**Hand-over after the visit to the desktop-arm maker**

They sell a modular desktop robot arm from a catalogue to schools, teaching labs and small workshops. They want a compact electric two-jaw gripper for its wrist, 3,000 a year. It is a mid-priced accessory: cost matters, but a wobbly or short-lived one comes back to them.

What it has to do:
- Pick up anything from a thin card to blocks and round parts 50 mm across. Payload is 300 g, and the arm can jolt it sideways with twice the payload's weight.
- Close from fully open within 1 s.
- Closed, fit a box 65 × 65 mm and 115 mm long from the arm's mating face. Weigh no more than 150 g complete.
- Work off the arm too, driven from a tablet for a one-hour lesson, and recharge from an ordinary USB-C lead.
- Keep its grip if the arm's data line drops out. A pupil must be able to cut the motor by hand with no software involved.
- Let a school technician change worn jaws and gripping faces with hand tools.
- Live indoors, in the dry.

The wrist is fixed:
- It takes a round spigot 40.8 mm across and 2.85 mm high.
- Its lock ring has two hooks of unequal width, needing entries of 14° and 24°, and turns 22° to lock. The gripper must go on one way round only.
- Six flat contact pads at 2.54 mm pitch stand on a raised island, 20 mm across and 1 mm high. They give 5 V at up to 0.5 A and a two-line serial bus.

On our side: we are a plastics moulding and bench-assembly shop. Our presses take moulds with at most two side slides, and assembly is by people with hand tools, so nothing should need fine adjustment.

---

**What the pads must press with**

The payload weighs 2.9 N, and the jolt adds 5.9 N at right angles, so the pads must hold about 6.6 N by friction. Silicone on clean plastic or card should give 0.8, but I size for 0.6: 6.6 / (2 × 0.6) = 5.5 N from each pad. With the gripping lip 54 mm from its pivot, two jaws need 2 × 5.5 × 0.054 = 0.6 N m.

**Swinging or sliding jaws**

Sliding jaws keep their faces parallel, which is attractive. But in a 65 mm body, a carriage that stays on its own side has only 7.5 mm of guide left when its face stands 25 mm from the centre. With a jaw reaching 50 mm up and a friction of 0.2, 2 × 0.2 × 50 / 7.5 = 2.7, and anything above 1 jams. Carriages that overlap would cure that, at the price of longer rails side by side and more sliding faces to fit by hand. I choose swinging jaws.

Their pads tilt as they open, so the pad has to cope. Each has a narrow lip at the top, which pinches thin work, and a hollow under it down to a heel. Lip and heel lie 8.1 mm apart in height and 4.1 mm in depth, so both touch a flat face when the jaw stands at atan(4.1 / 8.1) = 27°. That is the angle for a block 50 mm wide. A 50 mm round part laid across the jaws rests on the same two edges.

The travel is 45° a jaw. The pads' heels, the narrowest place between them, then stand 76 mm apart. At 30° they would be only 55 mm apart, too little room for a pupil's aim. The jaws reach 57.1 mm above their pivots. Ten millimetres shorter, and a 50 mm round part would touch the gripper's roof; longer jaws only lose grip.

**Turning two jaws with one motor**

A servo for each jaw would spare the gearing, and each could be half as strong. But that means two servos, leads and plugs to buy, and two torque limits that never quite match, so the stronger jaw pushes the work off centre. One servo therefore turns the front jaw, and toothed sectors turn the rear jaw the other way.

The servo is a 29 × 15 × 27.5 mm serial bus type with steel gears, stalling at 1.8 N m. Its torque limit is set to a third of that, the 0.6 N m I need. A standard hobby servo is about 40 mm deep along its shaft, against 33.5 mm between the body's inner walls. A body grown to take it, with a servo some 20 g heavier, would use up the mass allowance.

Each jaw is a fork whose arms run in slots either side of the servo. The servo's output then lies in line with the front pivot and needs no further shaft. The wide fork also takes the jolt: 6 N × 51 mm over arms about 42 mm apart is only 7 N at the pivots, shared by two jaws.

The sectors have module 1 and 18 teeth to the circle, on 18 mm centres. In a grip half the torque crosses the mesh: 0.3 / 0.009 = 33 N. Even on one side's teeth alone, 4 mm wide, that is 33 / (4 × 1 × 0.3) = 28 MPa, against about 110 MPa for moist PA6 with 30% glass. A stall with only the rear jaw blocked sends 200 N across, about 83 MPa if both sides share it, but 167 MPa on one alone, which would break. How they share has to be worked out, then tested. Only four teeth on each arm of the front jaw need to mesh.

The servo's spline has teeth only 0.25 mm high, and I don't trust plastic on them. A stainless hub takes the spline and carries an 8 mm hexagon, pressed into the jaw's left arm. Crush ribs in the socket take up moulding scatter, so there is no lost motion between hub and jaw. The other three pivots are loose 3 mm steel pins in flanged plastic bushes, kept in by a cap on each ear of the body.

The controller stops the jaws at 45°. If it fails, a lug on each arm of the front jaw lies flat on a rib in the gear well at 48°. At stall that is about 1,800 / 8.4 = 215 N, which I put on one lug alone. I estimate some 90 MPa at the lug's root, which I want tested on moisture-conditioned parts. The PC-ABS rib bears 215 / (2.6 × 1.45) = 57 MPa, about its yield, so the lug must be wider.

**Power that the wrist cannot give**

The arm offers 5 V × 0.5 A = 2.5 W, and the servo at stall takes 7.4 × 1.5 = 11 W. Together with the off-arm lesson, that settles on a battery: two lithium cells, 7.4 V and 350 mAh. A steady grip takes 0.17 A and the electronics up to 0.1 A, so the pack lasts 0.35 / 0.27 = 1.3 h. On the arm the charger refills at up to 0.25 A, about what a grip and the electronics use together.

One round board carries the radio controller, charger, USB-C socket, push switch, light and the six spring contacts. The switch works an on/off circuit directly, with no firmware between. If each press simply changed it over, a pupil's second, hasty press would restore power. So the circuit cuts the motor as soon as the button goes in, however long it is held, and switches on only at a separate press held for 1 s. One flip-flop keeps the power on, and another notes at the start of each press whether it was on, so the press that cuts can't also restore. Three wires come from the servo and four from the pack, in plugs of different width so they can't be swapped. Each lead has a loop long enough to plug in with the head held aside, and no wire crosses a moving joint.

**Pieces and how they are made**

At 3,000 a year moulds pay, and moulding is our trade. The housings, ear caps, contact boss and button are white PC-ABS, the dome ABS. The jaws, carrier and coupling are PA6-GF30 for strength and stiffness. The pads are pressed silicone, the light pipe clear PC. The hub is turned from hexagon bar and broached.

The two-slide limit shapes several pieces. In the upper housing, cavity and core meet at pivot height, and one slide a side forms each ear's face and bores. In the lower housing the slides make the USB window and the button hole. The light hole points another way, so it is drilled in a jig.

**Fitting without adjustment**

The servo screws to the carrier, with the pack taped and clipped beneath. The dome goes on the upper housing, the meshed jaws drop into their slots, and the pins slide in. The carrier enters from below. Its top face sets the servo's height, and two guide ribs centre the servo's collar on the pivot line from front to back. Sideways it floats 0.4 mm each way. The hub is pressed in through the left ear with about 130 N, by my estimate, and its screw draws the servo up to it. Only then do three long screws clamp carrier, housing and dome together. Nobody sets a gap.

The board slides into the lower housing, the leads are plugged, and three screws close the body. The coupling goes on last and traps the contact boss.

To change a jaw, a thin blade lifts the caps, tweezers draw the pins, a hex key takes out the hub's screw and a small puller draws the hub. Before the hub is pressed into a new front jaw, the body has to be opened and the three long screws loosened, so that the servo can give way and follow it again. The pads push out of their windows.

**Against the hand-over note**

- Work from card to 50 mm: met; the pads meet when closed and stand 76 mm apart at the heels when open.
- 300 g with the jolt: to be tested. The pads hold 8.9 N at a friction of 0.8, but only 6.7 N at 0.6, which is right on the line. From 60 °C the servo is limited to 0.45 N m, which leaves 5 N at a friction of 0.6, a miss: it needs cooling, or the pads more friction.
- Closing within 1 s: met, 45° at 60°/s is 0.75 s.
- Size: met, 55.2 mm over the button, 55 mm the other way and 100.4 mm long, within 65 × 65 × 115 mm.
- Mass: 125 g estimated; to be weighed.
- Wrist fit, one way round: the bayonet entries, 14° and 24°, allow only one, and the 40.8 × 2.85 mm spigot matches. Keys and contact boss stand 1.05 mm beyond it: the arm maker must confirm the room.
- One-hour lesson, USB-C: 1.3 h calculated; to be tested.
- Grip on a lost data line: met below 70 °C, since the servo holds its own torque limit. Hotter, it cuts out, so its heating must be calculated.
- Stop by hand without software: met. The same button also switches on, but only at a separate press held for 1 s. The press that cuts leaves the power off, however long it is held.
- Service with hand tools: met for jaws and pads, but the front jaw needs the puller and an opened body. The light pipe overhangs the board's way out, so changing a board means pushing the pipe out and gluing it back.
- Dry indoor use: met; the teeth are open, with no seals.
- Wobble and life: not shown. Backlash lets the rear lip move 0.15 × 54 / 9 = 0.9 mm; the buyer must set a limit, and wear needs a cycling test.
- Cost: not costed; moulds, parts and labour need pricing.

There is no brake. Switched off, the jaws can be forced open and may let go, so the work must be put down first. A brake would cost mass and room, but a pupil's stop can't wait, so the buyer must say whether the work may fall.

design.py (build123d, millimetres) builds the pieces and their assembly, and ends with product, the parts list, where each made piece names the folder of its shop programs. Its other words: bodies: what moves as one, the first standing still; joins: how the copies of a body hold; joints: a tree, each at 0 in the pose drawn; stops: copies that meet at the end of a range; couples: gears, screws, belts and cables; cables: drawn only; order: each copy with the way it comes from, and how far; show: about six seconds of the product at work; stands: false if it is held, hung or bolted down; mounted: what a wall, door or bench holds; part_of: the larger machine; carries: the load of its use; yearly: how many are made in a year; spec: the ratings, loads, sizes and flows of such a product; drives: what moves each axis; tools: tool points with their payload. Part 1 of 2:

FILE: design.py
"""Two-jaw module for a desktop arm: one servo turns the front jaw, and toothed sectors turn the rear jaw the other way."""
import functools
import math

from build123d import *


DRAFT = 0.6  # degrees, on moulded walls
SLOPE = math.tan(math.radians(DRAFT))
UP = (Align.CENTER, Align.CENTER, Align.MIN)
DOWN = (Align.CENTER, Align.CENTER, Align.MAX)

# Body: heights are above the contact boss's underside
BODY_R, BODY_Z = 27.5, 3.9
KNEE_R, KNEE_Z = 27.4, 14.5  # where the body starts to taper
SEAM_R, SEAM_Z, SEAM_EDGE = 27.0, 30.0, 0.2
RIM_R, RIM_Z = 26.3, 51.4
WALL = 1.8
LIP_R, LIP_T, LIP_H, LIP_PLAY = 25.9, 0.9, 2.0, 0.22
FLOOR_Z, FLOOR_HOLE_R = BODY_Z + WALL, 10.5
BAY_R = 25.3  # inside of the lower housing, at its floor
JOIN_Z = SEAM_Z - LIP_H

# Thread-forming screws 2.2
SCREW_D, CLEAR_D, HEAD_ROOM_D, BOSS_D, GRIP = 2.2, 2.5, 4.6, 4.6, 1.6
PILOT_D, FILLED_PILOT_D, PILOT_DEPTH, POST_PILOT_DEPTH = 1.75, 1.85, 7.0, 5.4  # the glass-filled carrier takes the wider pilot
HOUSING_SCREW_R, HOUSING_SCREW_ANGLES, WELL_TUBE_D = 22.6, (90, 235, 305), 6.8
CARRIER_SCREW_R, CARRIER_SCREW_ANGLES = 20.9, (56, 124, 287)
COUPLING_SCREW_R, COUPLING_SCREW_ANGLES = 17.0, (52, 128, 270)
BOARD_SCREWS = ((15, 8.5), (-15, -8.5))

PIVOT_Z = 43.3
MODULE, TEETH, PRESSURE_ANGLE = 1.0, 18, 20
PIVOT_Y = MODULE * TEETH / 2
TIP_R, ROOT_R, BACKLASH = PIVOT_Y + 0.8 * MODULE, PIVOT_Y - MODULE, 0.15  # stub teeth, contact ratio 1.27
DRIVE_TEETH = (-2, -1, 0, 1, 8, 9, 10, 11)  # in pitches from the line of centres; the gap below takes the stop rib
SHOULDER_TOOTH, STOP_TOOTH = 8, 11  # one is solid with the arm's shoulder; the other runs on as the stop lug
IDLER_TEETH = (-3.5, -2.5, -1.5, -0.5, 0.5, 1.5, 8.5, 9.5, 10.5)
OPENING, STOP_ANGLE = 45, 48  # degrees a jaw: the controller's limit, and where the lug lies flat on the stop rib
STOP_Y, STOP_W, STOP_DROP = 3.5, 3.0, 7.7  # the rib: its face from the pivot, its thickness, its top under the pivot
STOP_FILLET = 0.8  # at the lug's root

# Slots and ears
SLOT_IN, SLOT_OUT, SLOT_Z, SLOT_FILLET = 18.55, 23.3, 38.0, 1.5
WELL_R = TIP_R + 0.3
CHEEK_X = SLOT_IN - WALL  # inside of the slots' inner walls
EAR_X, EAR_HALF, EAR_ROOT_X, EAR_EDGE = 27.5, 19.6, 16.5, 0.4
EAR_LOW_Z, EAR_MID_Z, EAR_TOP_Z = 32.3, 42.6, 51.1
EAR_STEP_X, EAR_STEP_Z = 27.0, 50.4  # bevel and step along the ear's top
CAP_L, CAP_H, CAP_Z, CAP_T, CAP_PLAY = 33.6, 14.6, 42.0, 1.2, 0.15
CAP_X = EAR_X - CAP_T
PEG_D, PEG_CORE_D, PEG_L, PEG_OFFSET, PEG_PLAY = 3.4, 1.3, 2.7, 3.4, 0.1
PEG_RIB_ARC, PEG_RIB_L, PEG_RIB_TIGHT = 14, 0.8, 0.24  # three crush ribs on each peg take up the scatter and alone grip: a cap comes off with about 30 N
PRY_W, PRY_DEPTH, PRY_REACH = 4.0, 0.6, 1.4  # a 3 mm blade slides down this channel, behind the cap and above its pegs

# Pins, bushes and hub
PIN_D, PIN_L, PIN_PLAY, PIN_PAD_D, PIN_PAD_X = 3.0, 10.0, 0.12, 6.4, 15.4  # the pins slide in, and the caps keep them
PIN_GRIP_D, PIN_GRIP_DEPTH, PIN_END_PLAY = 6.0, 1.5, 0.15  # room for tweezers round each pin's end
BUSH_D, BUSH_L, BUSH_FLANGE_D, BUSH_FLANGE_T, BUSH_PROUD = 4.5, 3.0, 7.5, 0.75, 0.2  # each flange is caught between arm and ear
HUB_AF, HUB_L, HUB_NOSE_D, HUB_NOSE_L, HUB_EDGE = 8.0, 11.5, 7.8, 6.3, 0.3  # drawn hexagon bar, h9
HUB_TIGHT, HUB_RIB_TIGHT = 0.04, 0.2  # across flats: the hexagon is pressed into the jaw, and crush ribs take up the moulding's scatter
HUB_RIB_D, HUB_RIB_L, HUB_RIB_PITCH = 0.6, 2.2, 3.4  # two ribs on each flat, near the corners that carry the torque
HUB_WEB, HUB_HOLE_D, HUB_BORE_D, HUB_RELIEF_D, HUB_RELIEF_W = 2.5, 2.7, 4.8, 6.2, 0.7
HUB_PULLER_D, HUB_PULLER_DEPTH = 5.8, 2.5  # groove for a puller
HUB_WAY_D, HUB_NOSE_PLAY, THRUST_D = 10.2, 0.3, 13.0  # ear and inner wall stay clear of the hub, and only catch a knock

# Servo: a 15 mm bus servo, of no one make
SERVO_L, SERVO_W, SERVO_END = 29.0, 15.0, 6.5  # SERVO_END: from the output to the nearer end
SERVO_DOWN, SERVO_UP, SERVO_COLLAR_D, SERVO_COLLAR_H = 18.5, 6.0, 11.0, 3.0
SERVO_STALL, SERVO_RATED = 1.8, 0.6  # N m
GUIDE_X, GUIDE_T, GUIDE_UP, GUIDE_DOWN, GUIDE_PLAY = 10.7, 2.0, 2.5, 3.5, 0.05  # two ribs centre the servo's collar on the pivot line
SERVO_EARS, SERVO_EAR_W, SERVO_EAR_T, SERVO_PITCH = 40.0, 10.0, 2.0, 35.0
SERVO_X, SERVO_LEAD_X = -4.0, 6.0  # the ears' seat; where the lead leaves
SPLINE_D, SPLINE_ROOT_D, SPLINE_TEETH, SPLINE_H, SPLINE_THREAD, SPLINE_PLAY = 5.9, 5.4, 25, 3.4, 2.5, 0.02
SPLINE_TOP = SERVO_UP + SERVO_COLLAR_H + SPLINE_H
SERVO_MID_Y = -PIVOT_Y - SERVO_END + SERVO_L / 2
SERVO_SCREWS_Y = (SERVO_MID_Y - SERVO_PITCH / 2, SERVO_MID_Y + SERVO_PITCH / 2)
HUB_SPLINE_L = SPLINE_H - 0.2
HUB_X = SERVO_X - SPLINE_TOP + HUB_SPLINE_L  # the nose's face
HUB_SEAT_X = HUB_NOSE_L - HUB_X  # the hexagon stops here, on the floor of its socket in the jaw

# Carrier and battery
CARRIER_TOP = PIVOT_Z - SERVO_W / 2  # one face bears the servo and lies against the housing's spacers
CARRIER_FLOAT = 0.4  # each way along X: the servo follows the hub before the carrier is screwed down
CARRIER_Z, CARRIER_R, CARRIER_HALF = CARRIER_TOP - WALL, 24.5, CHEEK_X - CARRIER_FLOAT
POST_L, POST_W, LEAD_NOTCH_W = 6.6, 5.2, 4.6
PACK_L, PACK_W, PACK_T, PACK_PLAY, PACK_SWELL, TAPE_T = 32.0, 25.0, 10.5, 0.6, 1.0, 0.8
PACK_Z = CARRIER_Z - TAPE_T - PACK_T
CRADLE_Y, CRADLE_T, CRADLE_H, CRADLE_L = PACK_W / 2 + PACK_PLAY, 1.3, 7.0, 26.0
HOOK_W, HOOK_TAPER, HOOK_BARB, HOOK_NOSE, HOOK_WINDOW = 8.0, 0.3, 1.3, 1.8, 3.0
HOOK_Z = PACK_Z - PACK_SWELL

# Dome
DOME_TOP, DOME_BASE_R, DOME_HALF = 59.0, 24.5, 18.45
DOME_R = (DOME_BASE_R**2 + (DOME_TOP - RIM_Z) ** 2) / (2 * (DOME_TOP - RIM_Z))
DOME_T, DOME_PLUG_H, DOME_PLAY = 1.6, 1.4, 0.12

# Jaw: its origin is on its pivot, and +y points to the other jaw
FORK_HALF, ARM_OUT, GEAR_IN, JAW_HUB_R = 18.75, 22.9, 20.3, 6.2
SHOULDER_Z, ELBOW_Z, WEB_TOP_X, WEB_TOP_Z = 3.95, 11.5, 17.6, 33.6
ARM_FRONT = ((-8.85, SHOULDER_Z), (-7.8, ELBOW_Z), (-9.5, 18.7), (-3.5, WEB_TOP_Z))  # y, z
ARM_BACK = ((-1.5, WEB_TOP_Z), (-3.2, 19.0), (4.3, 6.6))  # an arc through three points
ARM_KNEE_Z, WEB_T = 15.0, 2.1
BRIDGE_Z, BAND_Z, BLADE_Z, TIP_Z = 11.7, 17.5, 20.3, 57.1
BRIDGE_Y, BLADE_Y, TIP_Y, BLADE_T, BAND_T, BRIDGE_T = -13.2, -9.9, 4.5, 3.0, 4.3, 5.6
BLADE_HALF, BLADE_TAPER, CORNER_X, CORNER_H = 19.3, 9, 5.0, 5.0
BEVEL_W, BEVEL_TIP_W, BEVEL_DEPTH = 1.15, 0.5, 0.9
ARCH_Z, ARCH_HALF, STEP_X, GUSSET_X, GUSSET_H = 15.6, 15.8, 17.5, 18.7, 1.0
ARCH_RAKE = 28  # the arch's underside rises inward to pass the housing's rim
PANEL_OUTLINE = ((10.65, BLADE_Z), (7.4, 39.5), (5.1, 41.4))  # x, z of the long recess's floor
PANEL_RISE, PANEL_DEPTH, PANEL_T = 3.5, 1.5, 2.4  # its end wall: height, and depth
OVAL_Z, OVAL_L, OVAL_H, OVAL_BEVEL, OVAL_DEPTH = 51.0, 18.9, 8.2, 0.75, 0.7
OVAL_LEDGE, OVAL_LEDGE_DEPTH, PAD_PRELOAD = 0.8, 1.9, 0.1  # the pad's head is drawn against a ledge all round the window
PAD_L, PAD_H, PAD_R, PAD_PITCH, PAD_GROOVE = 23.0, 10.6, 4.0, 1.8, 0.3
PAD_LEAD, PAD_LAND = 1.4, 1.1  # the lip: a 45 degree lead-in, and a land that meets the other pad's
PAD_HOOK, PAD_FLANK, PAD_HEEL = 40, 5.2, 10  # the hollow under the lip: angle and length of its upper flank, angle of its lower one
BLADE_LEAN = math.atan2(TIP_Y - BLADE_Y, TIP_Z - BLADE_Z)

# Coupling: its outline is the arm maker's own, and follows no flange standard
COUPLING_R, LAND_Z, CHANNEL_Z, KEY_R = 20.4, 1.05, 1.65, 16.0
CONTACT_BOSS_R, CONTACT_BOSS_PLAY = 13.35, 0.12
COUPLING_PILOT_D, COUPLING_PILOT_H, COUPLING_SEAT_Z = 6.4, 1.1, 3.7
BAYONET_IN, BAYONET_NECK, BAYONET_OUT, BAYONET_Z, BAYONET_TURN = 16.1, 17.3, 18.4, 2.5, 22
BAYONET_ENTRIES = ((-18, 14), (162, 24))  # start, width in degrees: the arm's wide lug passes only one, so it goes on one way round
LUG_X, LUG_W, LUG_T, CONTACT_RECESS, CONTACT_WALL = 15.0, 6.0, 1.3, 1.4, 1.6
CONTACT_PITCH, CONTACT_D, CONTACT_TIP_Z, CONTACT_PLAY = 2.54, 1.4, 0.3, 0.5

# Board and what stands on it
BOARD_TOP, BOARD_T, BOARD_R, BOARD_HOLE_D = 11.5, 1.2, 23.0, 2.4
BOARD_Z = BOARD_TOP - BOARD_T
BOARD_TAB_X, BOARD_TAB_W, BOARD_NOTCH_D, BOARD_SLIDE = 24.4, 11.0, 8.2, 2.2  # it slides along x into the window
USB_W, USB_H, USB_L, USB_AXIS_H, USB_MOUTH = 8.95, 3.16, 9.17, 1.88, (8.34, 2.56)  # USB Type-C receptacle, through-hole
USB_FRONT, USB_Z = 27.0, BOARD_TOP + USB_AXIS_H
USB_WINDOW = (9.4, 3.6)  # 0.2 round the socket, for the tolerances of board and posts
USB_X, USB_PITCH, USB_ROW = USB_FRONT - 8.61, 0.85, 1.35  # its rear row of pins
USB_LEGS = tuple((x, y, slot) for x, slot in ((0.98, 2.1), (4.36, 1.4)) for y in (-4.325, 4.325))
BUTTON_D, BUTTON_Z, BUTTON_X, BUTTON_CROWN, BUTTON_T, BUTTON_PLAY = 8.6, 15.4, -27.7, 0.35, 2.2, 0.3
SWITCH_X, SWITCH_FRONT, STEM_D, STEM_L, STEM_GRIP, SWITCH_TRAVEL = -16.95, 2.6, 3.5, 3.25, 2.5, 0.25
STEM_TIGHT, BUTTON_SLIT = 0.14, 1.0
SWITCH_PINS = ((0, -2.25, 1.0), (0, 2.25, 1.0), (2.49, -3.5, 1.3), (2.49, 3.5, 1.3))  # x, y, hole
LIGHT_D, LIGHT_Z, LIGHT_ANGLE, LIGHT_FACE_R = 2.0, 12.5, 206, 26.9
LIGHT_SEAT_R, LIGHT_END_R, LIGHT_HOLE_D, LIGHT_PLAY, DRILL_POINT = 25.9, 23.4, 1.6, 0.12, 118
LIGHT_SEAT_H = (LIGHT_D - LIGHT_HOLE_D) / 2 / math.tan(math.radians(DRILL_POINT / 2))
LED_R = 21.3
SOCKET_X, SOCKET_Y, SOCKET_PITCH, SOCKET_H, PLUG_TOP = 7.5, 16.8, 2.0, 6.0, 8.0  # JST PH: servo right, battery left
SERVO_POLES, PACK_POLES = 3, 4  # the battery's plug is too wide for the servo's socket
WIRE_D = 1.0


def polar(radius, angle):
    return radius * math.cos(math.radians(angle)), radius * math.sin(math.radians(angle))


HOUSING_SCREWS = [polar(HOUSING_SCREW_R, a) for a in HOUSING_SCREW_ANGLES]
CARRIER_SCREWS = [polar(CARRIER_SCREW_R, a) for a in CARRIER_SCREW_ANGLES]
COUPLING_SCREWS = [polar(COUPLING_SCREW_R, a) for a in COUPLING_SCREW_ANGLES]
CONTACTS = [(i * CONTACT_PITCH, j * CONTACT_PITCH / 2) for i in (-1, 0, 1) for j in (-1, 1)]
PINS = ((1, -PIVOT_Y), (1, PIVOT_Y), (-1, PIVOT_Y))  # side, y
HUB_PIVOT = (-1, -PIVOT_Y)  # the fourth pivot is the servo's output, in its own two ball bearings


def side_plane(side, x):
    """The plane across X at side * x, with y and z as its axes."""
    return Plane.YZ.offset(side * x)


def light_plane(radius):
    way = (*polar(1, LIGHT_ANGLE), 0)
    return Plane((*polar(radius, LIGHT_ANGLE), LIGHT_Z), z_dir=way)


# ---------------------------------------------------------------- housings


@functools.cache
def lower_openings(reach=4):
    """What the two side cores form: the socket's window and the button's hole."""
    with BuildPart() as window:
        with BuildSketch(Plane.YZ.offset(BAY_R - 1)):
            with Locations((0, USB_Z)):
                SlotOverall(*USB_WINDOW)
        extrude(amount=reach)
    with BuildPart() as button:
        with Locations(Plane((1 - BAY_R, 0, BUTTON_Z), z_dir=(-1, 0, 0))):
            Cylinder(BUTTON_D / 2 + BUTTON_PLAY, reach, align=UP)
    return window.part, button.part


def lower_moulding():
    rebate_r, well_top = LIP_R + LIP_PLAY, JOIN_Z - GRIP
    tube_h, well_h, pad_top = JOIN_Z - FLOOR_Z, well_top - BODY_Z, BODY_Z + COUPLING_PILOT_H + GRIP
    with BuildPart() as housing:
        with BuildSketch(Plane.XZ) as wall:
            Polygon((FLOOR_HOLE_R + 0.3, BODY_Z), (BODY_R, BODY_Z), (KNEE_R, KNEE_Z), (SEAM_R, SEAM_Z - SEAM_EDGE), (SEAM_R - SEAM_EDGE, SEAM_Z),
                    (rebate_r + 0.15, SEAM_Z), (rebate_r + 0.02, SEAM_Z - 0.3), (rebate_r - 0.02, JOIN_Z), (BAY_R + tube_h * SLOPE, JOIN_Z), (BAY_R, FLOOR_Z),
                    (FLOOR_HOLE_R, FLOOR_Z), (FLOOR_HOLE_R, BODY_Z + 0.3), align=None)
            fillet([v for v in wall.vertices() if abs(v.X - BAY_R) < 1e-3], 0.8)
        revolve(axis=Axis.Z)
        with Locations(*[(x, y, FLOOR_Z) for x, y in HOUSING_SCREWS]):  # tubes round the screw wells
            Cone(WELL_TUBE_D / 2 + tube_h * SLOPE, WELL_TUBE_D / 2, tube_h, align=UP)
        with Locations(*[(x, y, FLOOR_Z) for x, y in COUPLING_SCREWS]):  # the floor steps over the coupling's pilots
            Cone(COUPLING_PILOT_D / 2 + 2, COUPLING_PILOT_D / 2 + 1, pad_top - FLOOR_Z, align=UP)
        with Locations(*[(x, y, FLOOR_Z) for x, y in (*COUPLING_SCREWS, *BOARD_SCREWS)]):  # five posts carry the board
            Cone(BOSS_D / 2 + 0.1, BOSS_D / 2, BOARD_Z - FLOOR_Z, align=UP)
        with Locations(*[(x, y, BODY_Z) for x, y in HOUSING_SCREWS]):
            Cone(HEAD_ROOM_D / 2 + well_h * SLOPE, HEAD_ROOM_D / 2, well_h, align=UP, mode=Mode.SUBTRACT)
            Cylinder(CLEAR_D / 2, JOIN_Z - BODY_Z, align=UP, mode=Mode.SUBTRACT)
        with Locations(*[(x, y, BODY_Z) for x, y in COUPLING_SCREWS]):
            Cone(COUPLING_PILOT_D / 2 + 0.2, COUPLING_PILOT_D / 2 + 0.1, COUPLING_PILOT_H, align=UP, mode=Mode.SUBTRACT)
            Cone(PILOT_D / 2 - 0.04, PILOT_D / 2 + 0.03, BOARD_Z - BODY_Z, align=UP, mode=Mode.SUBTRACT)
        with Locations(*[(x, y, BOARD_Z) for x, y in BOARD_SCREWS]):
            Cone(PILOT_D / 2 - 0.04, PILOT_D / 2 + 0.02, POST_PILOT_DEPTH, align=DOWN, mode=Mode.SUBTRACT)
        add(lower_openings(), mode=Mode.SUBTRACT)
    return housing.part


def make_lower_housing():
    with BuildPart() as housing:
        add(lower_moulding())
        with Locations(light_plane(LIGHT_SEAT_R)):  # drilled: the point of the larger drill leaves the light pipe's seat
            Cylinder(LIGHT_D / 2, WALL, align=UP, mode=Mode.SUBTRACT)
            Cone(LIGHT_HOLE_D / 2, LIGHT_D / 2, LIGHT_SEAT_H, align=DOWN, mode=Mode.SUBTRACT)
            Cylinder(LIGHT_HOLE_D / 2, WALL, align=DOWN, mode=Mode.SUBTRACT)
    return housing.part


@functools.cache
def upper_skin():
    """The upper housing as one solid: a cone with its lip and two ears."""
    low_r, top_r = EAR_MID_Z - EAR_LOW_Z, EAR_TOP_Z - EAR_MID_Z
    with BuildPart() as ear:
        with BuildSketch(side_plane(1, EAR_ROOT_X)):
            with BuildLine():
                Line((low_r - EAR_HALF, EAR_LOW_Z), (EAR_HALF - low_r, EAR_LOW_Z))
                Line((top_r - EAR_HALF, EAR_TOP_Z), (EAR_HALF - top_r, EAR_TOP_Z))
                for s in (1, -1):
                    TangentArc((s * (EAR_HALF - low_r), EAR_LOW_Z), (s * EAR_HALF, EAR_MID_Z), tangent=(s, 0))
                    TangentArc((s * (EAR_HALF - top_r), EAR_TOP_Z), (s * EAR_HALF, EAR_MID_Z), tangent=(s, 0))
            make_face()
        extrude(amount=EAR_X - EAR_ROOT_X, dir=(1, 0, 0), taper=DRAFT)
        fillet(ear.faces().sort_by(Axis.X)[-1].edges(), EAR_EDGE)
        with BuildSketch(Plane.XZ):
            Polygon((EAR_STEP_X, EAR_STEP_Z), (EAR_X + 1, EAR_STEP_Z - 0.3), (EAR_X + 1, RIM_Z), (RIM_R + 0.15, RIM_Z), align=None)
        extrude(amount=EAR_HALF, both=True, mode=Mode.SUBTRACT)
    with BuildPart() as skin:
        with BuildSketch(Plane.XZ):
            Polygon((0, JOIN_Z + 0.1), (LIP_R - 0.2, JOIN_Z + 0.1), (LIP_R, JOIN_Z + 0.5), (LIP_R, SEAM_Z), (SEAM_R - SEAM_EDGE - 0.05, SEAM_Z),
                    (SEAM_R - 0.05, SEAM_Z + SEAM_EDGE), (RIM_R, RIM_Z), (0, RIM_Z), align=None)
        revolve(axis=Axis.Z)
        add(ear.part)
        mirror(ear.part, Plane.YZ)
    return skin.part


@functools.cache
def upper_rooms():
    """The inside of the upper housing, below and above the pivots: the core forms one, the cavity the other."""
    lip_in, reach = LIP_R - LIP_T, BODY_R
    waist_r = RIM_R + (SEAM_R - RIM_R) * (RIM_Z - PIVOT_Z) / (RIM_Z - SEAM_Z) - WALL
    with BuildPart() as wells:  # the walls round both gear wells
        with BuildSketch(side_plane(1, CHEEK_X - 1)):
            with Locations((0, PIVOT_Z)):
                SlotCenterToCenter(2 * PIVOT_Y, 2 * (WELL_R + GRIP))
        extrude(amount=reach)
        with BuildSketch(Plane.XZ):
            Polygon((CHEEK_X + (PIVOT_Z - JOIN_Z) * SLOPE, JOIN_Z), (reach, JOIN_Z), (reach, RIM_Z), (CHEEK_X - (RIM_Z - PIVOT_Z) * SLOPE, RIM_Z), align=None)
        extrude(amount=reach, both=True, mode=Mode.INTERSECT)
        mirror(about=Plane.YZ)
    with BuildPart() as below:
        with Locations((0, 0, JOIN_Z)):
            Cone(lip_in + 0.02, waist_r, PIVOT_Z - JOIN_Z, align=UP)
        add(wells.part, mode=Mode.SUBTRACT)
    with BuildPart() as above:
        with BuildSketch(Plane.XY.offset(RIM_Z)):
            Circle(DOME_BASE_R + DOME_PLAY)
            Rectangle(2 * (CHEEK_X + (RIM_Z - PIVOT_Z) * SLOPE), 2 * reach, mode=Mode.INTERSECT)
        extrude(amount=PIVOT_Z - RIM_Z, taper=DRAFT)
    return below.part, above.part


@functools.cache
def slot():
    """The right slot: open across the ear, with a well below it for two sectors."""
    grow = (RIM_Z - PIVOT_Z) * SLOPE
    shrink = (PIVOT_Z - SLOT_Z) * SLOPE
    with BuildPart() as well:
        with BuildSketch(side_plane(1, SLOT_IN - 1)):
            with Locations((0, PIVOT_Z)):
                SlotCenterToCenter(2 * PIVOT_Y, 2 * WELL_R)
            with Locations((STOP_Y + STOP_W / 2 - PIVOT_Y, PIVOT_Z - STOP_DROP)):  # the rib that stops the open jaw
                Rectangle(STOP_W, WELL_R, align=(Align.CENTER, Align.MAX), mode=Mode.SUBTRACT)
        extrude(amount=SLOT_OUT - SLOT_IN + 2)
        with BuildSketch(Plane.XZ):
            Polygon((SLOT_IN + WELL_R * SLOPE, PIVOT_Z - WELL_R), (SLOT_OUT - WELL_R * SLOPE, PIVOT_Z - WELL_R), (SLOT_OUT, PIVOT_Z), (SLOT_IN, PIVOT_Z), align=None)
        extrude(amount=BODY_R, both=True, mode=Mode.INTERSECT)
    with BuildPart() as room:
        with BuildSketch(Plane.XZ) as across:
            Polygon((SLOT_IN + shrink, SLOT_Z), (SLOT_OUT - shrink, SLOT_Z), (SLOT_OUT + grow, RIM_Z), (SLOT_IN - grow, RIM_Z), align=None)
            fillet(across.vertices().group_by(Axis.Y)[0].sort_by(Axis.X)[0], SLOT_FILLET)
        extrude(amount=BODY_R, both=True)
        add(well.part)
    return room.part


@functools.cache
def ear_openings(side):
    """What the slide on that side forms: the cap's recess with its peg holes and pry channel, the pins' bores and the hub's way."""
    way = (-side, 0, 0)
    with BuildPart() as cores:
        with BuildSketch(side_plane(side, CAP_X)):
            with Locations((0, CAP_Z)):
                SlotOverall(CAP_L + 2 * CAP_PLAY, CAP_H + 2 * CAP_PLAY)
        extrude(amount=side * CAP_T)
        with BuildSketch(side_plane(side, CAP_X - PRY_DEPTH)):
            with Locations((0, CAP_Z + CAP_H / 2 - PRY_REACH)):
                RectangleRounded(PRY_W, CAP_H / 2, 0.5, align=(Align.CENTER, Align.MIN))
        extrude(amount=side * (CAP_T + PRY_DEPTH))
        with Locations(*[Plane((side * CAP_X, 0, CAP_Z + s * PEG_OFFSET), z_dir=way) for s in (1, -1)]):
            Cylinder(PEG_D / 2, CAP_X - SLOT_OUT + 0.2, align=UP)
        with Locations(*[Plane((side * CAP_X, y, PIVOT_Z), z_dir=way) for s, y in PINS if s == side]):
            Cylinder((PIN_D + PIN_PLAY) / 2, PIN_L + PIN_END_PLAY, align=UP)
            Cylinder(PIN_GRIP_D / 2, PIN_GRIP_DEPTH, align=UP)
            with Locations((0, 0, PIN_GRIP_DEPTH)):
                Cone(PIN_D / 2 + 0.3, PIN_D / 2, 0.3, align=UP)
        if side == HUB_PIVOT[0]:
            with Locations(Plane((side * CAP_X, HUB_PIVOT[1], PIVOT_Z), z_dir=way)):
                Cone(HUB_WAY_D / 2 + 0.3, HUB_WAY_D / 2 - 0.1, 0.4, align=UP)
                Cylinder(HUB_WAY_D / 2, CAP_X - SLOT_OUT + 0.2, align=UP)
                Cylinder(HUB_NOSE_D / 2 + HUB_NOSE_PLAY, CAP_X - CHEEK_X + 0.2, align=UP)
    return cores.part


def make_upper_housing():
    with BuildPart() as housing:
        add(upper_skin())
        add(upper_rooms(), mode=Mode.SUBTRACT)
        add(slot(), mode=Mode.SUBTRACT)
        mirror(slot(), Plane.YZ, mode=Mode.SUBTRACT)
        with BuildSketch(Plane.XY.offset(PIVOT_Z)):  # bosses for the housing screws, joined to the wall
            for angle in HOUSING_SCREW_ANGLES:
                with PolarLocations(HOUSING_SCREW_R, 1, angle):
                    Circle(BOSS_D / 2 + 0.15)
                    Rectangle(2.9, BOSS_D + 0.3, align=(Align.MIN, Align.CENTER))
        extrude(amount=JOIN_Z - PIVOT_Z, taper=DRAFT)
        with BuildSketch(Plane.XY.offset(PIVOT_Z)):  # spacers between carrier and dome, each on a rib
            for angle in CARRIER_SCREW_ANGLES:
                with PolarLocations(CARRIER_SCREW_R, 1, angle):
                    Circle(BOSS_D / 2 + 0.1)
                    Rectangle(4.6, 1.2, align=(Align.MIN, Align.CENTER))
        extrude(amount=CARRIER_TOP - PIVOT_Z, taper=DRAFT)
        with Locations(*[Plane((side * PIN_PAD_X, y, PIVOT_Z), z_dir=(side, 0, 0)) for side, y in PINS]):  # pads close the pins' bores
            Cylinder(PIN_PAD_D / 2, CHEEK_X - PIN_PAD_X + 0.3, align=UP)
        for height, taper in ((GUIDE_UP, DRAFT), (-GUIDE_DOWN, 4)):  # guides for the servo's collar, opening downward to lead it in
            with BuildSketch(Plane.XY.offset(PIVOT_Z)):
                with Locations((-GUIDE_X, HUB_PIVOT[1])):
                    with GridLocations(0, SERVO_COLLAR_D + 2 * GUIDE_PLAY + GUIDE_T, 1, 2):
                        Rectangle(CHEEK_X + WALL / 2 - GUIDE_X, GUIDE_T, align=(Align.MAX, Align.CENTER))
            extrude(amount=height, taper=taper)
        with Locations(*[(x, y, PIVOT_Z) for x, y in HOUSING_SCREWS]):
            Cone(PILOT_D / 2 + 0.04, PILOT_D / 2 - 0.12, PIVOT_Z - JOIN_Z, align=DOWN, mode=Mode.SUBTRACT)
            Cone(CLEAR_D / 2, CLEAR_D / 2 + 0.1, PIVOT_Z - JOIN_Z - PILOT_DEPTH, align=DOWN, mode=Mode.SUBTRACT)
        with Locations(*[(x, y, PIVOT_Z) for x, y in CARRIER_SCREWS]):
            Cone(CLEAR_D / 2 + 0.07, CLEAR_D / 2, PIVOT_Z - CARRIER_TOP, align=DOWN, mode=Mode.SUBTRACT)
        add([ear_openings(1), ear_openings(-1)], mode=Mode.SUBTRACT)
    return housing.part


def make_ear_cap():
    """Keeps the pins in and covers the hub; the outer face lies on z = 0."""
    pegs = [(0, s * PEG_OFFSET, CAP_T) for s in (1, -1)]
    with BuildPart() as cap:
        with BuildSketch():
            SlotOverall(CAP_L, CAP_H)
        extrude(amount=CAP_T)
        with Locations(*pegs):
            Cylinder((PEG_D - PEG_PLAY) / 2, PEG_L, align=UP)
        chamfer(cap.edges().group_by(Axis.Z)[-1], 0.3)
        with Locations(*pegs):
            with PolarLocations(0, 3):
                Cylinder((PEG_D + PEG_RIB_TIGHT) / 2, PEG_RIB_L, PEG_RIB_ARC, align=None)
            Cone(PEG_CORE_D / 2, PEG_CORE_D / 2 + 0.04, PEG_L, align=UP, mode=Mode.SUBTRACT)
    return cap.part


def make_dome():
    centre_z, plug_z = DOME_TOP - DOME_R, RIM_Z - DOME_PLUG_H
    plug_half = CHEEK_X + (RIM_Z - PIVOT_Z) * SLOPE - DOME_PLAY
    with BuildPart() as room:
        with Locations((0, 0, centre_z)):
            Sphere(DOME_R - DOME_T)
        with BuildSketch(Plane.XY.offset(plug_z)):
            Circle(DOME_BASE_R - DOME_T)
            Rectangle(2 * (plug_half - 1.3), 2 * DOME_R, mode=Mode.INTERSECT)
        extrude(amount=DOME_TOP - plug_z, taper=2, mode=Mode.INTERSECT)
    with BuildPart() as bosses:
        with Locations(*[(x, y, PIVOT_Z) for x, y in CARRIER_SCREWS]):
            Cone(BOSS_D / 2 - 0.2, BOSS_D / 2, DOME_TOP - PIVOT_Z, align=UP)
        with Locations((0, 0, centre_z)):
            Sphere(DOME_R - DOME_T / 2, mode=Mode.INTERSECT)
    with BuildPart() as dome:
        with BuildSketch(Plane.XZ):
            with BuildLine():
                Polyline((0, DOME_TOP), (0, RIM_Z), (DOME_BASE_R, RIM_Z))
                TangentArc((0, DOME_TOP), (DOME_BASE_R, RIM_Z), tangent=(1, 0))
            make_face()
        revolve(axis=Axis.Z)
        with BuildSketch(Plane.XY.offset(RIM_Z)):  # flats stand on the slots' inner walls
            Rectangle(2 * DOME_HALF, 2 * DOME_R)
        extrude(amount=DOME_TOP - RIM_Z + 1, taper=DRAFT, mode=Mode.INTERSECT)
        with BuildSketch(Plane.XY.offset(RIM_Z)):
            Circle(DOME_BASE_R)
            Rectangle(2 * plug_half, 2 * DOME_R, mode=Mode.INTERSECT)
        extrude(amount=-DOME_PLUG_H, taper=3)
        add(room.part, mode=Mode.SUBTRACT)
        add(bosses.part)
        with Locations(*[(x, y, PIVOT_Z) for x, y in CARRIER_SCREWS]):
            Cone(PILOT_D / 2, PILOT_D / 2 - 0.08, RIM_Z + 0.6 - PIVOT_Z, align=UP, mode=Mode.SUBTRACT)
    return dome.part


def make_carrier():
    """Holds the servo above and the battery below."""
    post_h, notch_r = PIVOT_Z - CARRIER_TOP, BOSS_D / 2 + 0.1 + CARRIER_FLOAT
    with BuildPart() as carrier:
        with BuildSketch(Plane.XY.offset(CARRIER_Z)):
            Circle(CARRIER_R)
            Rectangle(2 * CARRIER_HALF, 2 * BODY_R, mode=Mode.INTERSECT)
            for angle in HOUSING_SCREW_ANGLES:  # notches round the housing's bosses clock it
                with PolarLocations(HOUSING_SCREW_R, 1, angle):
                    Circle(notch_r, mode=Mode.SUBTRACT)
                    Rectangle(BOSS_D, 2 * notch_r, align=(Align.MIN, Align.CENTER), mode=Mode.SUBTRACT)
            with Locations(*CARRIER_SCREWS):
                SlotOverall(SCREW_D + 2 * CARRIER_FLOAT, CLEAR_D, mode=Mode.SUBTRACT)
            with Locations((SERVO_LEAD_X, CRADLE_Y + CRADLE_T + 0.8)):
                RectangleRounded(LEAD_NOTCH_W, CARRIER_R, 1, align=(Align.CENTER, Align.MIN), mode=Mode.SUBTRACT)
            with GridLocations(0, 2 * CRADLE_Y - HOOK_WINDOW, 1, 2):  # windows over the barbs
                Rectangle(HOOK_W, HOOK_WINDOW, mode=Mode.SUBTRACT)
        extrude(amount=WALL)
        for y in SERVO_SCREWS_Y:  # posts for the servo's ears, cored from below
            with BuildSketch(Plane.YZ.offset(SERVO_X)):
                with BuildLine():
                    Polyline((y - POST_W / 2 + 0.1, PIVOT_Z), (y - POST_W / 2, CARRIER_TOP), (y + POST_W / 2, CARRIER_TOP), (y + POST_W / 2 - 0.1, PIVOT_Z))
                    ThreePointArc((y - POST_W / 2 + 0.1, PIVOT_Z), (y, PIVOT_Z + POST_W / 2 - 0.1), (y + POST_W / 2 - 0.1, PIVOT_Z))
                make_face()
            extrude(amount=POST_L, dir=(1, 0, 0))
        with BuildSketch(Plane.XZ):  # draft on their backs
            Polygon((SERVO_X + POST_L, CARRIER_TOP), (SERVO_X + POST_L, RIM_Z), (SERVO_X + POST_L - 0.3, RIM_Z), align=None)
        extrude(amount=BODY_R, both=True, mode=Mode.SUBTRACT)
        for y in SERVO_SCREWS_Y:
            with BuildSketch(Plane.XY.offset(CARRIER_Z)):
                with Locations((SERVO_X + POST_L / 2, y)):
                    RectangleRounded(POST_L - 2.8, POST_W - 2.8, 0.6)
            extrude(amount=WALL + post_h - 2.4, taper=1, mode=Mode.SUBTRACT)
            with Locations(Plane((SERVO_X, y, PIVOT_Z), z_dir=(1, 0, 0))):
                Cone(FILLED_PILOT_D / 2 + 0.03, FILLED_PILOT_D / 2 - 0.04, POST_L, align=UP, mode=Mode.SUBTRACT)
        cheek_l = (CRADLE_L - HOOK_W) / 2 - 1.5
        with BuildSketch(Plane.XY.offset(CARRIER_Z)):  # the battery's cradle
            with GridLocations(CRADLE_L - cheek_l, 2 * CRADLE_Y + CRADLE_T, 2, 2):
                Rectangle(cheek_l, CRADLE_T)
        extrude(amount=-CRADLE_H, taper=DRAFT)
        add(hook())
        mirror(hook(), Plane.XZ)
    return carrier.part


@functools.cache
def hook():
    """One of two catches that keep the battery in its cradle."""
    lean, nose_z = PACK_PLAY + 0.1, HOOK_Z - HOOK_NOSE
    with BuildPart() as catch:
        with BuildSketch(Plane.YZ):
            Polygon((CRADLE_Y, CARRIER_Z), (CRADLE_Y - lean, HOOK_Z), (CRADLE_Y - HOOK_BARB, HOOK_Z), (CRADLE_Y - HOOK_BARB, HOOK_Z - 0.5), (CRADLE_Y - lean + 0.3, nose_z),
                    (CRADLE_Y + CRADLE_T - lean - 0.1, nose_z), (CRADLE_Y + CRADLE_T, CARRIER_Z), align=None)
        extrude(amount=HOOK_W / 2, both=True)
        with BuildSketch(Plane.XZ):
            Polygon((HOOK_TAPER - HOOK_W / 2, nose_z), (HOOK_W / 2 - HOOK_TAPER, nose_z), (HOOK_W / 2, CARRIER_Z), (-HOOK_W / 2, CARRIER_Z), align=None)
        extrude(amount=BODY_R, both=True, mode=Mode.INTERSECT)
    return catch.part


# ---------------------------------------------------------------- jaws


def blade_y(z):
    return BLADE_Y + (z - BLADE_Z) * math.tan(BLADE_LEAN)


def blade_half(z):
    return BLADE_HALF - (z - BLADE_Z) * math.tan(math.radians(BLADE_TAPER))


def blade_plane(depth, z=BLADE_Z, lean=BLADE_LEAN):
    """A plane that leans like the blade, depth behind its outer face, with its origin at height z."""
    return Plane((0, blade_y(z) + depth, z), x_dir=(1, 0, 0), z_dir=(0, -math.cos(lean), math.sin(lean)))


def blade_outline(depth, inset, tip_inset):
    top, side = TIP_Z - tip_inset, TIP_Z - CORNER_H
    at = lambda x, z: (x, (z - BLADE_Z) / math.cos(BLADE_LEAN))
    with BuildSketch(blade_plane(depth)) as outline:
        with BuildLine():
            Line(at(inset - BLADE_HALF, BLADE_Z), at(BLADE_HALF - inset, BLADE_Z))
            Line(at(-CORNER_X, top), at(CORNER_X, top))
            for s in (1, -1):
                Line(at(s * (BLADE_HALF - inset), BLADE_Z), at(s * (blade_half(side) - inset), side))
                Bezier(at(s * (blade_half(side) - inset), side), at(s * (blade_half(top) - inset), top), at(s * CORNER_X, top), weights=[1, 0.74, 1])
        make_face()
    return outline.sketch


def bridge_section(z, front, thickness):
    half = blade_half(z)
    right = [(half - BEVEL_W, front), (half, front + BEVEL_DEPTH), (half, front + thickness)]
    with BuildSketch(Plane.XY.offset(z)) as section:
        Polygon(*right, *[(-x, y) for x, y in right[::-1]], align=None)
    return section.sketch


def oval(depth, inset):
    with BuildSketch(blade_plane(depth, OVAL_Z)) as window:
        SlotOverall(OVAL_L - 2 * inset, (OVAL_H - 2 * inset) / math.cos(BLADE_LEAN))
    return window.sketch


def oval_plug(ledge_depth):
    """What lies in the window: a head, whose face is the oval's floor, and a neck behind the ledge."""
    with BuildPart() as plug:
        loft([oval(OVAL_DEPTH, OVAL_BEVEL), oval(ledge_depth, OVAL_BEVEL + 0.03)], ruled=True)
        loft([oval(ledge_depth, OVAL_BEVEL + OVAL_LEDGE), oval(BLADE_T, OVAL_BEVEL + OVAL_LEDGE + 0.03)], ruled=True)
    return plug.part


def panel(depth, wider):
    """The long recess's floor, which sinks from nothing at the blade's root."""
    top_z = PANEL_OUTLINE[-1][1]
    lean = math.atan2(blade_y(top_z + PANEL_RISE) + PANEL_DEPTH - BLADE_Y, top_z - BLADE_Z)
    right = [(x + wider, (z - BLADE_Z) / math.cos(lean)) for x, z in PANEL_OUTLINE]
    with BuildSketch(blade_plane(depth, lean=lean)) as floor:
        Polygon(*right, *[(-x, v) for x, v in right[::-1]], align=None)
        fillet(floor.vertices().group_by(Axis.Y)[1], 3)
    return floor.sketch


@functools.cache
def arch():
    """The room under the bridge."""
    with BuildPart() as room:
        with BuildSketch(Plane.XZ.offset(-BRIDGE_Y)):
            with BuildLine():
                right = [(ARCH_HALF, BRIDGE_Z), (STEP_X, BRIDGE_Z), (GUSSET_X, BRIDGE_Z - GUSSET_H), (GUSSET_X, BRIDGE_Z - BRIDGE_T)]
                Polyline(*right, *[(-x, z) for x, z in right[::-1]])
                ThreePointArc((-ARCH_HALF, BRIDGE_Z), (0, ARCH_Z), (ARCH_HALF, BRIDGE_Z))
            make_face()
        extrude(amount=BRIDGE_T + 1.5, dir=(0, *polar(1, ARCH_RAKE)))
    return room.part


@functools.cache
def blade():
    wall = Vector(0, -PANEL_DEPTH, PANEL_RISE)
    with BuildPart() as bulge:  # keeps the wall even behind the long recess
        extrude(panel(PANEL_T, 2), amount=wall.length, dir=wall)
        split(bisect_by=blade_plane(BLADE_T - 0.3), keep=Keep.BOTTOM)
    with BuildPart() as part:
        loft([blade_outline(0, BEVEL_W, BEVEL_TIP_W), blade_outline(BEVEL_DEPTH, 0, 0), blade_outline(BLADE_T, 0, 0)], ruled=True)
        loft([bridge_section(BRIDGE_Z, BRIDGE_Y, BRIDGE_T), bridge_section(BAND_Z, BRIDGE_Y, BAND_T), bridge_section(BLADE_Z, BLADE_Y, BLADE_T)], ruled=True)
        with BuildSketch(Plane.XZ.offset(-BRIDGE_Y)):  # gussets at the ends of the arch
            Polygon((STEP_X, BRIDGE_Z), (GUSSET_X, BRIDGE_Z - GUSSET_H), (GUSSET_X, BRIDGE_Z), align=None)
            mirror(about=Plane.YZ)
        extrude(amount=BLADE_T, dir=(0, 1, 0))
        add(arch(), mode=Mode.SUBTRACT)
        add(bulge.part)
        extrude(panel(0, 0), amount=wall.length + 1, dir=wall, mode=Mode.SUBTRACT)
        loft([oval(0, 0), oval(OVAL_DEPTH, OVAL_BEVEL)], ruled=True, mode=Mode.SUBTRACT)
        add(oval_plug(OVAL_LEDGE_DEPTH), mode=Mode.SUBTRACT)
    return part.part


def stop_lug():
    """The root circle with its lug, as it stands at the stop."""
    with BuildSketch() as lug:
        Polygon((0, 0), polar(WELL_R, STOP_TOOTH * 360 / TEETH + STOP_ANGLE), (STOP_Y, -WELL_R), (STOP_Y, 0), align=None)
        Circle(TIP_R, mode=Mode.INTERSECT)
        Circle(ROOT_R)
        fillet([v for v in lug.vertices() if abs(v.X - STOP_Y) < 1e-3 and v.Y > -STOP_DROP], STOP_FILLET)
    return lug.sketch


def sector(teeth, driven):
    """Involute teeth at the given pitches, on the fork's inner plane."""
    base_r = PIVOT_Y * math.cos(math.radians(PRESSURE_ANGLE))
    roll = lambda r: math.degrees(math.tan(a := math.acos(base_r / r)) - a)
    half = lambda r: 90 / TEETH - math.degrees(BACKLASH / 4 / PIVOT_Y) + roll(PIVOT_Y) - roll(r)
    with BuildSketch() as tooth:
        with BuildLine():
            ThreePointArc(polar(TIP_R, -half(TIP_R)), (TIP_R, 0), polar(TIP_R, half(TIP_R)))
            Polyline(polar(base_r, half(base_r)), polar(ROOT_R - 1, half(base_r)), polar(ROOT_R - 1, -half(base_r)), polar(base_r, -half(base_r)))
            for s in (1, -1):
                ThreePointArc(*[polar(r, s * half(r)) for r in (base_r, PIVOT_Y, TIP_R)])
        make_face()
    with BuildSketch(side_plane(1, FORK_HALF)) as gear:
        Circle(ROOT_R)
        with Locations(*[Rotation(0, 0, k * 360 / TEETH) for k in teeth]):
            add(tooth.sketch)
        if driven:
            top = SHOULDER_TOOTH * 360 / TEETH  # a web joins this tooth to the shoulder
            Polygon((0, SHOULDER_Z), ARM_FRONT[0], polar(TIP_R, top - half(TIP_R)), (0, 0), align=None)
        fillet([v for v in gear.vertices() if abs(math.hypot(v.X, v.Y) - ROOT_R) < 1e-3], 0.3)
        if driven:
            add(stop_lug(), rotation=-STOP_ANGLE)
    return gear.sketch


@functools.cache
def gear_draft():
    """The room inboard of a sector. The teeth in mesh take the arm's whole width"""
    reach, inner = WELL_R + 1, FORK_HALF - BRIDGE_Y * SLOPE
    with BuildPart() as room:
        with BuildSketch():
            Polygon((0, -reach), (GEAR_IN + reach * SLOPE, -reach), (GEAR_IN, 0), (inner, 0), (inner + reach * SLOPE, reach), (0, reach), align=None)
        extrude(amount=reach, both=True)
    return room.part


@functools.cache
def arm(teeth, driven):
    """The fork's right arm, with its web, smooth hub and sector."""
    skew = Vector(SLOPE, 1, 0)
    with BuildPart() as gear:
        extrude(sector(teeth, driven), amount=ARM_OUT - FORK_HALF, dir=(1, 0, 0))
        add(gear_draft(), mode=Mode.SUBTRACT)
    with BuildPart() as part:
        with BuildSketch(side_plane(1, ARM_OUT)):
            with BuildLine():
                Polyline(ARM_BACK[-1], (5.0, SHOULDER_Z - 0.55), (-5.0, SHOULDER_Z - 0.55), *ARM_FRONT, ARM_BACK[0])
                ThreePointArc(*ARM_BACK)
            make_face()
            Circle(JAW_HUB_R)
        extrude(amount=ARM_OUT - WEB_TOP_X + WEB_T + 1, dir=(-1, 0, 0))
        with BuildSketch(Plane.XZ):  # the web leans in with the blade
            Polygon((ARM_OUT, ELBOW_Z), (ARM_OUT, WEB_TOP_Z), (WEB_TOP_X, WEB_TOP_Z), align=None)
        extrude(amount=-BRIDGE_Y, both=True, mode=Mode.SUBTRACT)
        with BuildSketch(Plane.XZ.offset(-BRIDGE_Y)):
            Polygon((0, -WELL_R), (FORK_HALF, -WELL_R), (FORK_HALF, ARM_KNEE_Z), (WEB_TOP_X - WEB_T, WEB_TOP_Z), (0, WEB_TOP_Z), align=None)
        extrude(amount=-2 * BRIDGE_Y, dir=skew, mode=Mode.SUBTRACT)
        add(gear.part)
    return part.part


def bush_seat(side):
    with BuildPart() as seat:
        with Locations(Plane((side * (ARM_OUT + BUSH_PROUD), 0, 0), x_dir=(0, 1, 0), z_dir=(-side, 0, 0))):
            Cylinder(BUSH_FLANGE_D / 2 + 0.1, BUSH_FLANGE_T, align=UP)
            Cone(BUSH_D / 2 + BUSH_FLANGE_T + 0.3, BUSH_D / 2 - 0.1, BUSH_FLANGE_T + 0.4, align=UP)  # lead-in
            Cylinder(BUSH_D / 2 - 0.02, ARM_OUT + BUSH_PROUD - GUSSET_X, align=UP)
    return seat.part


def hub_socket(side):
    """A ribbed hexagon with a floor for the hub's shoulder. The spline has entered before the ribs bite."""
    mouth, flat = ARM_OUT + BUSH_PROUD, (HUB_AF - HUB_TIGHT) / 2
    floor = Plane((side * HUB_SEAT_X, 0, 0), x_dir=(0, 1, 0), z_dir=(side, 0, 0))
    with BuildPart() as socket:
        for x, lead in ((mouth, 0.35), (mouth - 0.4, 0), (HUB_SEAT_X, 0)):
            with BuildSketch(side_plane(side, x)):
                RegularPolygon(flat + lead, 6, major_radius=False)
        loft(ruled=True)
        with Locations(floor):
            Cylinder((HUB_NOSE_D - HUB_TIGHT) / 2, HUB_SEAT_X - GUSSET_X, align=DOWN)
            with PolarLocations((HUB_AF - HUB_RIB_TIGHT + HUB_RIB_D) / 2, 6, 30):
                with GridLocations(0, HUB_RIB_PITCH, 1, 2):
                    Cylinder(HUB_RIB_D / 2, HUB_RIB_L, align=UP, mode=Mode.SUBTRACT)
    return socket.part


@functools.cache
def jaw_bore(side, driven):
    return hub_socket(side) if driven else bush_seat(side)


def jaw(teeth, driven):
    with BuildPart() as part:
        add(blade())
        add(arm(teeth, driven))
        mirror(arm(teeth, driven), Plane.YZ)
        if driven:  # a moulded collar takes the thrust on the hub's side
            with Locations(Plane((-ARM_OUT, 0, 0), z_dir=(-1, 0, 0))):
                Cylinder(THRUST_D / 2, BUSH_PROUD, align=UP)
        add([jaw_bore(1, False), jaw_bore(-1, driven)], mode=Mode.SUBTRACT)
    return part.part

def make_drive_jaw():
    return jaw(DRIVE_TEETH, True)


def make_idler_jaw():
    return jaw(IDLER_TEETH, False)


def pad_profile():
    """y, z of the gripping face from the top down: lead-in, lip, hollow, heel."""
    top, low = OVAL_Z + PAD_H / 2, OVAL_Z - PAD_H / 2
    lip = top - PAD_LEAD - PAD_LAND
    fall, depth = polar(PAD_FLANK, PAD_HOOK)
    heel = PIVOT_Y - depth - (lip - fall - low) * math.tan(math.radians(PAD_HEEL))
    return [(PIVOT_Y - PAD_LEAD, top), (PIVOT_Y, top - PAD_LEAD), (PIVOT_Y, lip), (PIVOT_Y - depth, lip - fall), (heel, low)]


def make_grip_pad():
    """Its lip pinches flat work, and hooks over round work that lies in the hollow; its plug is the oval's floor."""
    face = pad_profile()
    with BuildPart() as pad:
        with BuildSketch(Plane.YZ):
            Polygon((0, face[0][1]), *face, (0, face[-1][1]), align=None)
            for flank, angle in ((face[2:4], PAD_HOOK), (face[3:5], PAD_HEEL)):  # two grooves across each flank
                with Locations(Location([sum(v) / 2 for v in zip(*flank)], -angle)):
                    with GridLocations(0, PAD_PITCH, 1, 2):
                        RegularPolygon(PAD_GROOVE, 4, mode=Mode.SUBTRACT)
        extrude(amount=PAD_L, both=True)
        with BuildSketch(Plane.XZ):
            with Locations((0, OVAL_Z)):
                RectangleRounded(PAD_L, PAD_H, PAD_R)
        extrude(amount=-PIVOT_Y - 1, taper=1, mode=Mode.INTERSECT)
        split(bisect_by=blade_plane(BLADE_T), keep=Keep.BOTTOM)
        add(oval_plug(OVAL_LEDGE_DEPTH + PAD_PRELOAD))
    return pad.part


def spline_points(play=0.0):
    """The 25-tooth servo spline, 5.9 across."""
    return [polar((SPLINE_ROOT_D if k % 2 else SPLINE_D) / 2 + play, k * 180 / SPLINE_TEETH) for k in range(2 * SPLINE_TEETH)]


def make_drive_hub():
    """Turned from hexagon bar; the nose's face lies on z = 0."""
    nose, corner = HUB_NOSE_D / 2, HUB_AF / 2 / math.cos(math.pi / 6) + HUB_EDGE
    relief_z, seat_z, e = HUB_SPLINE_L - HUB_RELIEF_W, HUB_SPLINE_L + HUB_WEB, HUB_EDGE
    with BuildPart() as hub:
        with BuildSketch(Plane.XZ):
            Polygon((SPLINE_ROOT_D / 2 + e, 0), (nose - e, 0), (nose, e), (nose, HUB_NOSE_L), (corner - 2 * e, HUB_NOSE_L), (corner, HUB_NOSE_L + 2 * e),
                    (corner, HUB_L - 2 * e), (corner - 2 * e, HUB_L),
                    (HUB_BORE_D / 2, HUB_L), (HUB_BORE_D / 2, seat_z), (HUB_HOLE_D / 2, seat_z), (HUB_HOLE_D / 2, HUB_SPLINE_L),
                    (HUB_RELIEF_D / 2, HUB_SPLINE_L), (HUB_RELIEF_D / 2, relief_z), (SPLINE_ROOT_D / 2, relief_z), (SPLINE_ROOT_D / 2, e), align=None)
        revolve(axis=Axis.Z)
        with Locations((0, 0, HUB_L - HUB_PULLER_DEPTH)):
            Cylinder(HUB_PULLER_D / 2, HUB_RELIEF_W, align=UP, mode=Mode.SUBTRACT)
        with BuildSketch():
            RegularPolygon(HUB_AF / 2, 6, major_radius=False)
        extrude(amount=HUB_L, mode=Mode.INTERSECT)
        with BuildSketch():
            Polygon(*spline_points(SPLINE_PLAY), align=None)
        extrude(amount=HUB_SPLINE_L - HUB_RELIEF_W / 2, mode=Mode.SUBTRACT)
    return hub.part


# ---------------------------------------------------------------- coupling, button, light


def make_coupling():
    bore_r = CONTACT_BOSS_R + CONTACT_BOSS_PLAY
    with BuildPart() as coupling:
        with BuildSketch(Plane.XZ):
            Polygon((bore_r, 0), (KEY_R, LAND_Z), (COUPLING_R, LAND_Z), (COUPLING_R, BODY_Z), (bore_r, BODY_Z), align=None)
        revolve(axis=Axis.Z)
        Box(2 * (bore_r + 0.05), 2 * BODY_R, CHANNEL_Z, align=UP, mode=Mode.SUBTRACT)  # the channel leaves two ramped keys
        with Locations(*[(x, y, BODY_Z) for x, y in COUPLING_SCREWS]):
            Cone(COUPLING_PILOT_D / 2, COUPLING_PILOT_D / 2 - 0.2, COUPLING_PILOT_H, align=UP)
        with Locations(*[(x, y, COUPLING_SEAT_Z) for x, y in COUPLING_SCREWS]):
            Cylinder(HEAD_ROOM_D / 2, COUPLING_SEAT_Z, align=DOWN, mode=Mode.SUBTRACT)
            Cylinder(CLEAR_D / 2, BODY_Z, align=UP, mode=Mode.SUBTRACT)
        for start, entry in BAYONET_ENTRIES:  # bayonet slots; the lock ring and its detent are the arm's
            for outer, low, arc in ((BAYONET_OUT, BAYONET_Z, entry + BAYONET_TURN), (BAYONET_NECK, 0, entry + BAYONET_TURN), (BAYONET_OUT, 0, entry)):
                with BuildSketch(Plane.XZ.rotated((0, 0, start))):
                    Polygon((BAYONET_IN, low), (outer, low), (outer, BODY_Z), (BAYONET_IN, BODY_Z), align=None)
                revolve(axis=Axis.Z, revolution_arc=arc, mode=Mode.SUBTRACT)
        with Locations((0, 0, BODY_Z)):  # pockets for the contact boss's lugs
            Box(2 * (LUG_X + CONTACT_BOSS_PLAY), LUG_W + 2 * CONTACT_BOSS_PLAY, LUG_T, align=DOWN, mode=Mode.SUBTRACT)
    return coupling.part


def make_contact_boss():
    """Shields the spring contacts; its rim stands past their tips."""
    inner, deck_top, pilot_r = CONTACT_BOSS_R - CONTACT_WALL, CONTACT_RECESS + CONTACT_WALL, FLOOR_HOLE_R - 0.15
    with BuildPart() as boss:
        with BuildSketch(Plane.XY.offset(BODY_Z)):
            Rectangle(2 * LUG_X, LUG_W)
            Circle(inner + 0.5, mode=Mode.SUBTRACT)
        extrude(amount=-LUG_T)
        with BuildSketch(Plane.XZ):
            Polygon((0, CONTACT_RECESS), (inner - 1, CONTACT_RECESS), (inner, 0), (CONTACT_BOSS_R - 0.03, 0), (CONTACT_BOSS_R, BODY_Z - LUG_T), (CONTACT_BOSS_R, BODY_Z),
                    (pilot_r, BODY_Z), (pilot_r, FLOOR_Z - 0.6), (pilot_r - 0.3, FLOOR_Z - 0.3), (pilot_r - 1.2, FLOOR_Z - 0.3), (pilot_r - 1.3, deck_top), (0, deck_top), align=None)
        revolve(axis=Axis.Z)
        with BuildSketch(Plane.XY.offset(deck_top)):
            room = CONTACT_D + 2 * CONTACT_PLAY
            RectangleRounded(2 * CONTACT_PITCH + room, CONTACT_PITCH + room, room / 2)
        extrude(amount=-CONTACT_WALL, taper=-2, mode=Mode.SUBTRACT)
    return boss.part


STEM_TIP_X = SWITCH_X - SWITCH_FRONT - STEM_L


def make_button():
    """The crown lies on z = 0, and the socket for the switch's stem opens to +z."""
    seat_z, r = STEM_TIP_X - BUTTON_X, BUTTON_D / 2
    end_z, socket, sleeve = seat_z + STEM_GRIP, (STEM_D - STEM_TIGHT) / 2, STEM_D / 2 + 1.1
    with BuildPart() as button:
        with BuildSketch(Plane.XZ) as profile:
            with BuildLine():
                TangentArc((0, 0), (r, BUTTON_CROWN), tangent=(1, 0))
                Polyline((r, BUTTON_CROWN), (r, BUTTON_T), (sleeve + 0.08, BUTTON_T), (sleeve, end_z), (socket + 0.3, end_z), (socket, end_z - 0.3),
                         (socket, seat_z), (socket - 0.4, seat_z), (socket - 0.45, WALL), (0, WALL), (0, 0))
            make_face()
            fillet(profile.vertices().group_by(Axis.X)[-1].sort_by(Axis.Y)[0], 0.3)
        revolve(axis=Axis.Z)
        with BuildSketch(Plane.XY.offset(end_z)):  # slit, so that the socket springs onto the stem
            Rectangle(BUTTON_D, BUTTON_SLIT + 0.1)
        extrude(amount=BUTTON_T + 0.5 - end_z, taper=DRAFT, mode=Mode.SUBTRACT)
    return button.part


def make_light_pipe():
    """Glued onto its cone seat, whose wide end lies on z = 0."""
    head, shank, face_z, end_z = (LIGHT_D - LIGHT_PLAY) / 2, (LIGHT_HOLE_D - LIGHT_PLAY) / 2, LIGHT_FACE_R - LIGHT_SEAT_R, LIGHT_END_R - LIGHT_SEAT_R
    on_seat = lambda r: (r, (r - LIGHT_D / 2) / math.tan(math.radians(DRILL_POINT / 2)))
    with BuildPart() as pipe:
        with BuildSketch(Plane.XZ):
            Polygon((0, end_z), (shank - 0.06, end_z), on_seat(shank), on_seat(head), (head, face_z), (0, face_z), align=None)
        revolve(axis=Axis.Z)
    return pipe.part


# ---------------------------------------------------------------- board


def board_outline():
    with BuildSketch() as outline:
        Circle(BOARD_R)
        Rectangle(BOARD_TAB_X, BOARD_TAB_W, align=(Align.MIN, Align.CENTER))
        with Locations(*[(x + BOARD_SLIDE / 2, y) for x, y in HOUSING_SCREWS]):
            SlotCenterToCenter(BOARD_SLIDE, BOARD_NOTCH_D, mode=Mode.SUBTRACT)
        fillet([v for v in outline.vertices() if abs(math.hypot(v.X, v.Y) - BOARD_R) < 1e-3 or v.X > BOARD_R], 0.6)
    return outline.sketch


def make_control_board():
    with BuildPart() as board:
        extrude(board_outline(), amount=BOARD_T)
        with BuildSketch():
            with Locations(*BOARD_SCREWS):
                Circle(BOARD_HOLE_D / 2)
            with Locations(*CONTACTS):
                Circle(0.5)
            for x, poles in ((SOCKET_X, SERVO_POLES), (-SOCKET_X, PACK_POLES)):
                with Locations((x, SOCKET_Y)):
                    with GridLocations(SOCKET_PITCH, 0, poles, 1):
                        Circle(0.75 / 2)
            with Locations((USB_X + USB_ROW / 2, 0)):
                with GridLocations(USB_ROW, USB_PITCH, 2, 8):
                    Circle(0.2)
            for x, y, length in USB_LEGS:
                with Locations((USB_X + x, y)):
                    SlotOverall(length, 0.6)
            for x, y, hole in SWITCH_PINS:
                with Locations((SWITCH_X + x, y)):
                    Circle(hole / 2)
        extrude(amount=BOARD_T, mode=Mode.SUBTRACT)
    return board.part


# ---------------------------------------------------------------- bought parts


def make_servo_case():
    """The ears' underside lies on z = 0, the output's axis is z, and the long end points to +x."""
    mid = SERVO_L / 2 - SERVO_END
    with BuildPart() as case:
        with BuildSketch(Plane.XY.offset(-SERVO_DOWN)):
            with Locations((mid, 0)):
                RectangleRounded(SERVO_L, SERVO_W, 1)
        extrude(amount=SERVO_DOWN + SERVO_UP)
        for z in (SERVO_DOWN - 4, 1):  # seams of floor and lid
            with BuildSketch(Plane.XY.offset(-z)):
                with Locations((mid, 0)):
                    Rectangle(SERVO_L + 1, SERVO_W + 1)
                    RectangleRounded(SERVO_L - 0.4, SERVO_W - 0.4, 0.8, mode=Mode.SUBTRACT)
            extrude(amount=-0.25, mode=Mode.SUBTRACT)
        with BuildSketch():
            with Locations((mid, 0)):
                RectangleRounded(SERVO_EARS, SERVO_EAR_W, 2)
                with GridLocations(SERVO_PITCH, 0, 2, 1):
                    Circle(CLEAR_D / 2, mode=Mode.SUBTRACT)
        extrude(amount=SERVO_EAR_T)
        with Locations((0, 0, SERVO_UP)):  # the turned collar round the output's bearing
            Cylinder(SERVO_COLLAR_D / 2, SERVO_COLLAR_H, align=UP)
        with Locations((0, 0, SERVO_UP + SERVO_COLLAR_H)):
            Cylinder(SPLINE_D / 2 + 0.05, 5, align=DOWN, mode=Mode.SUBTRACT)
    return case.part
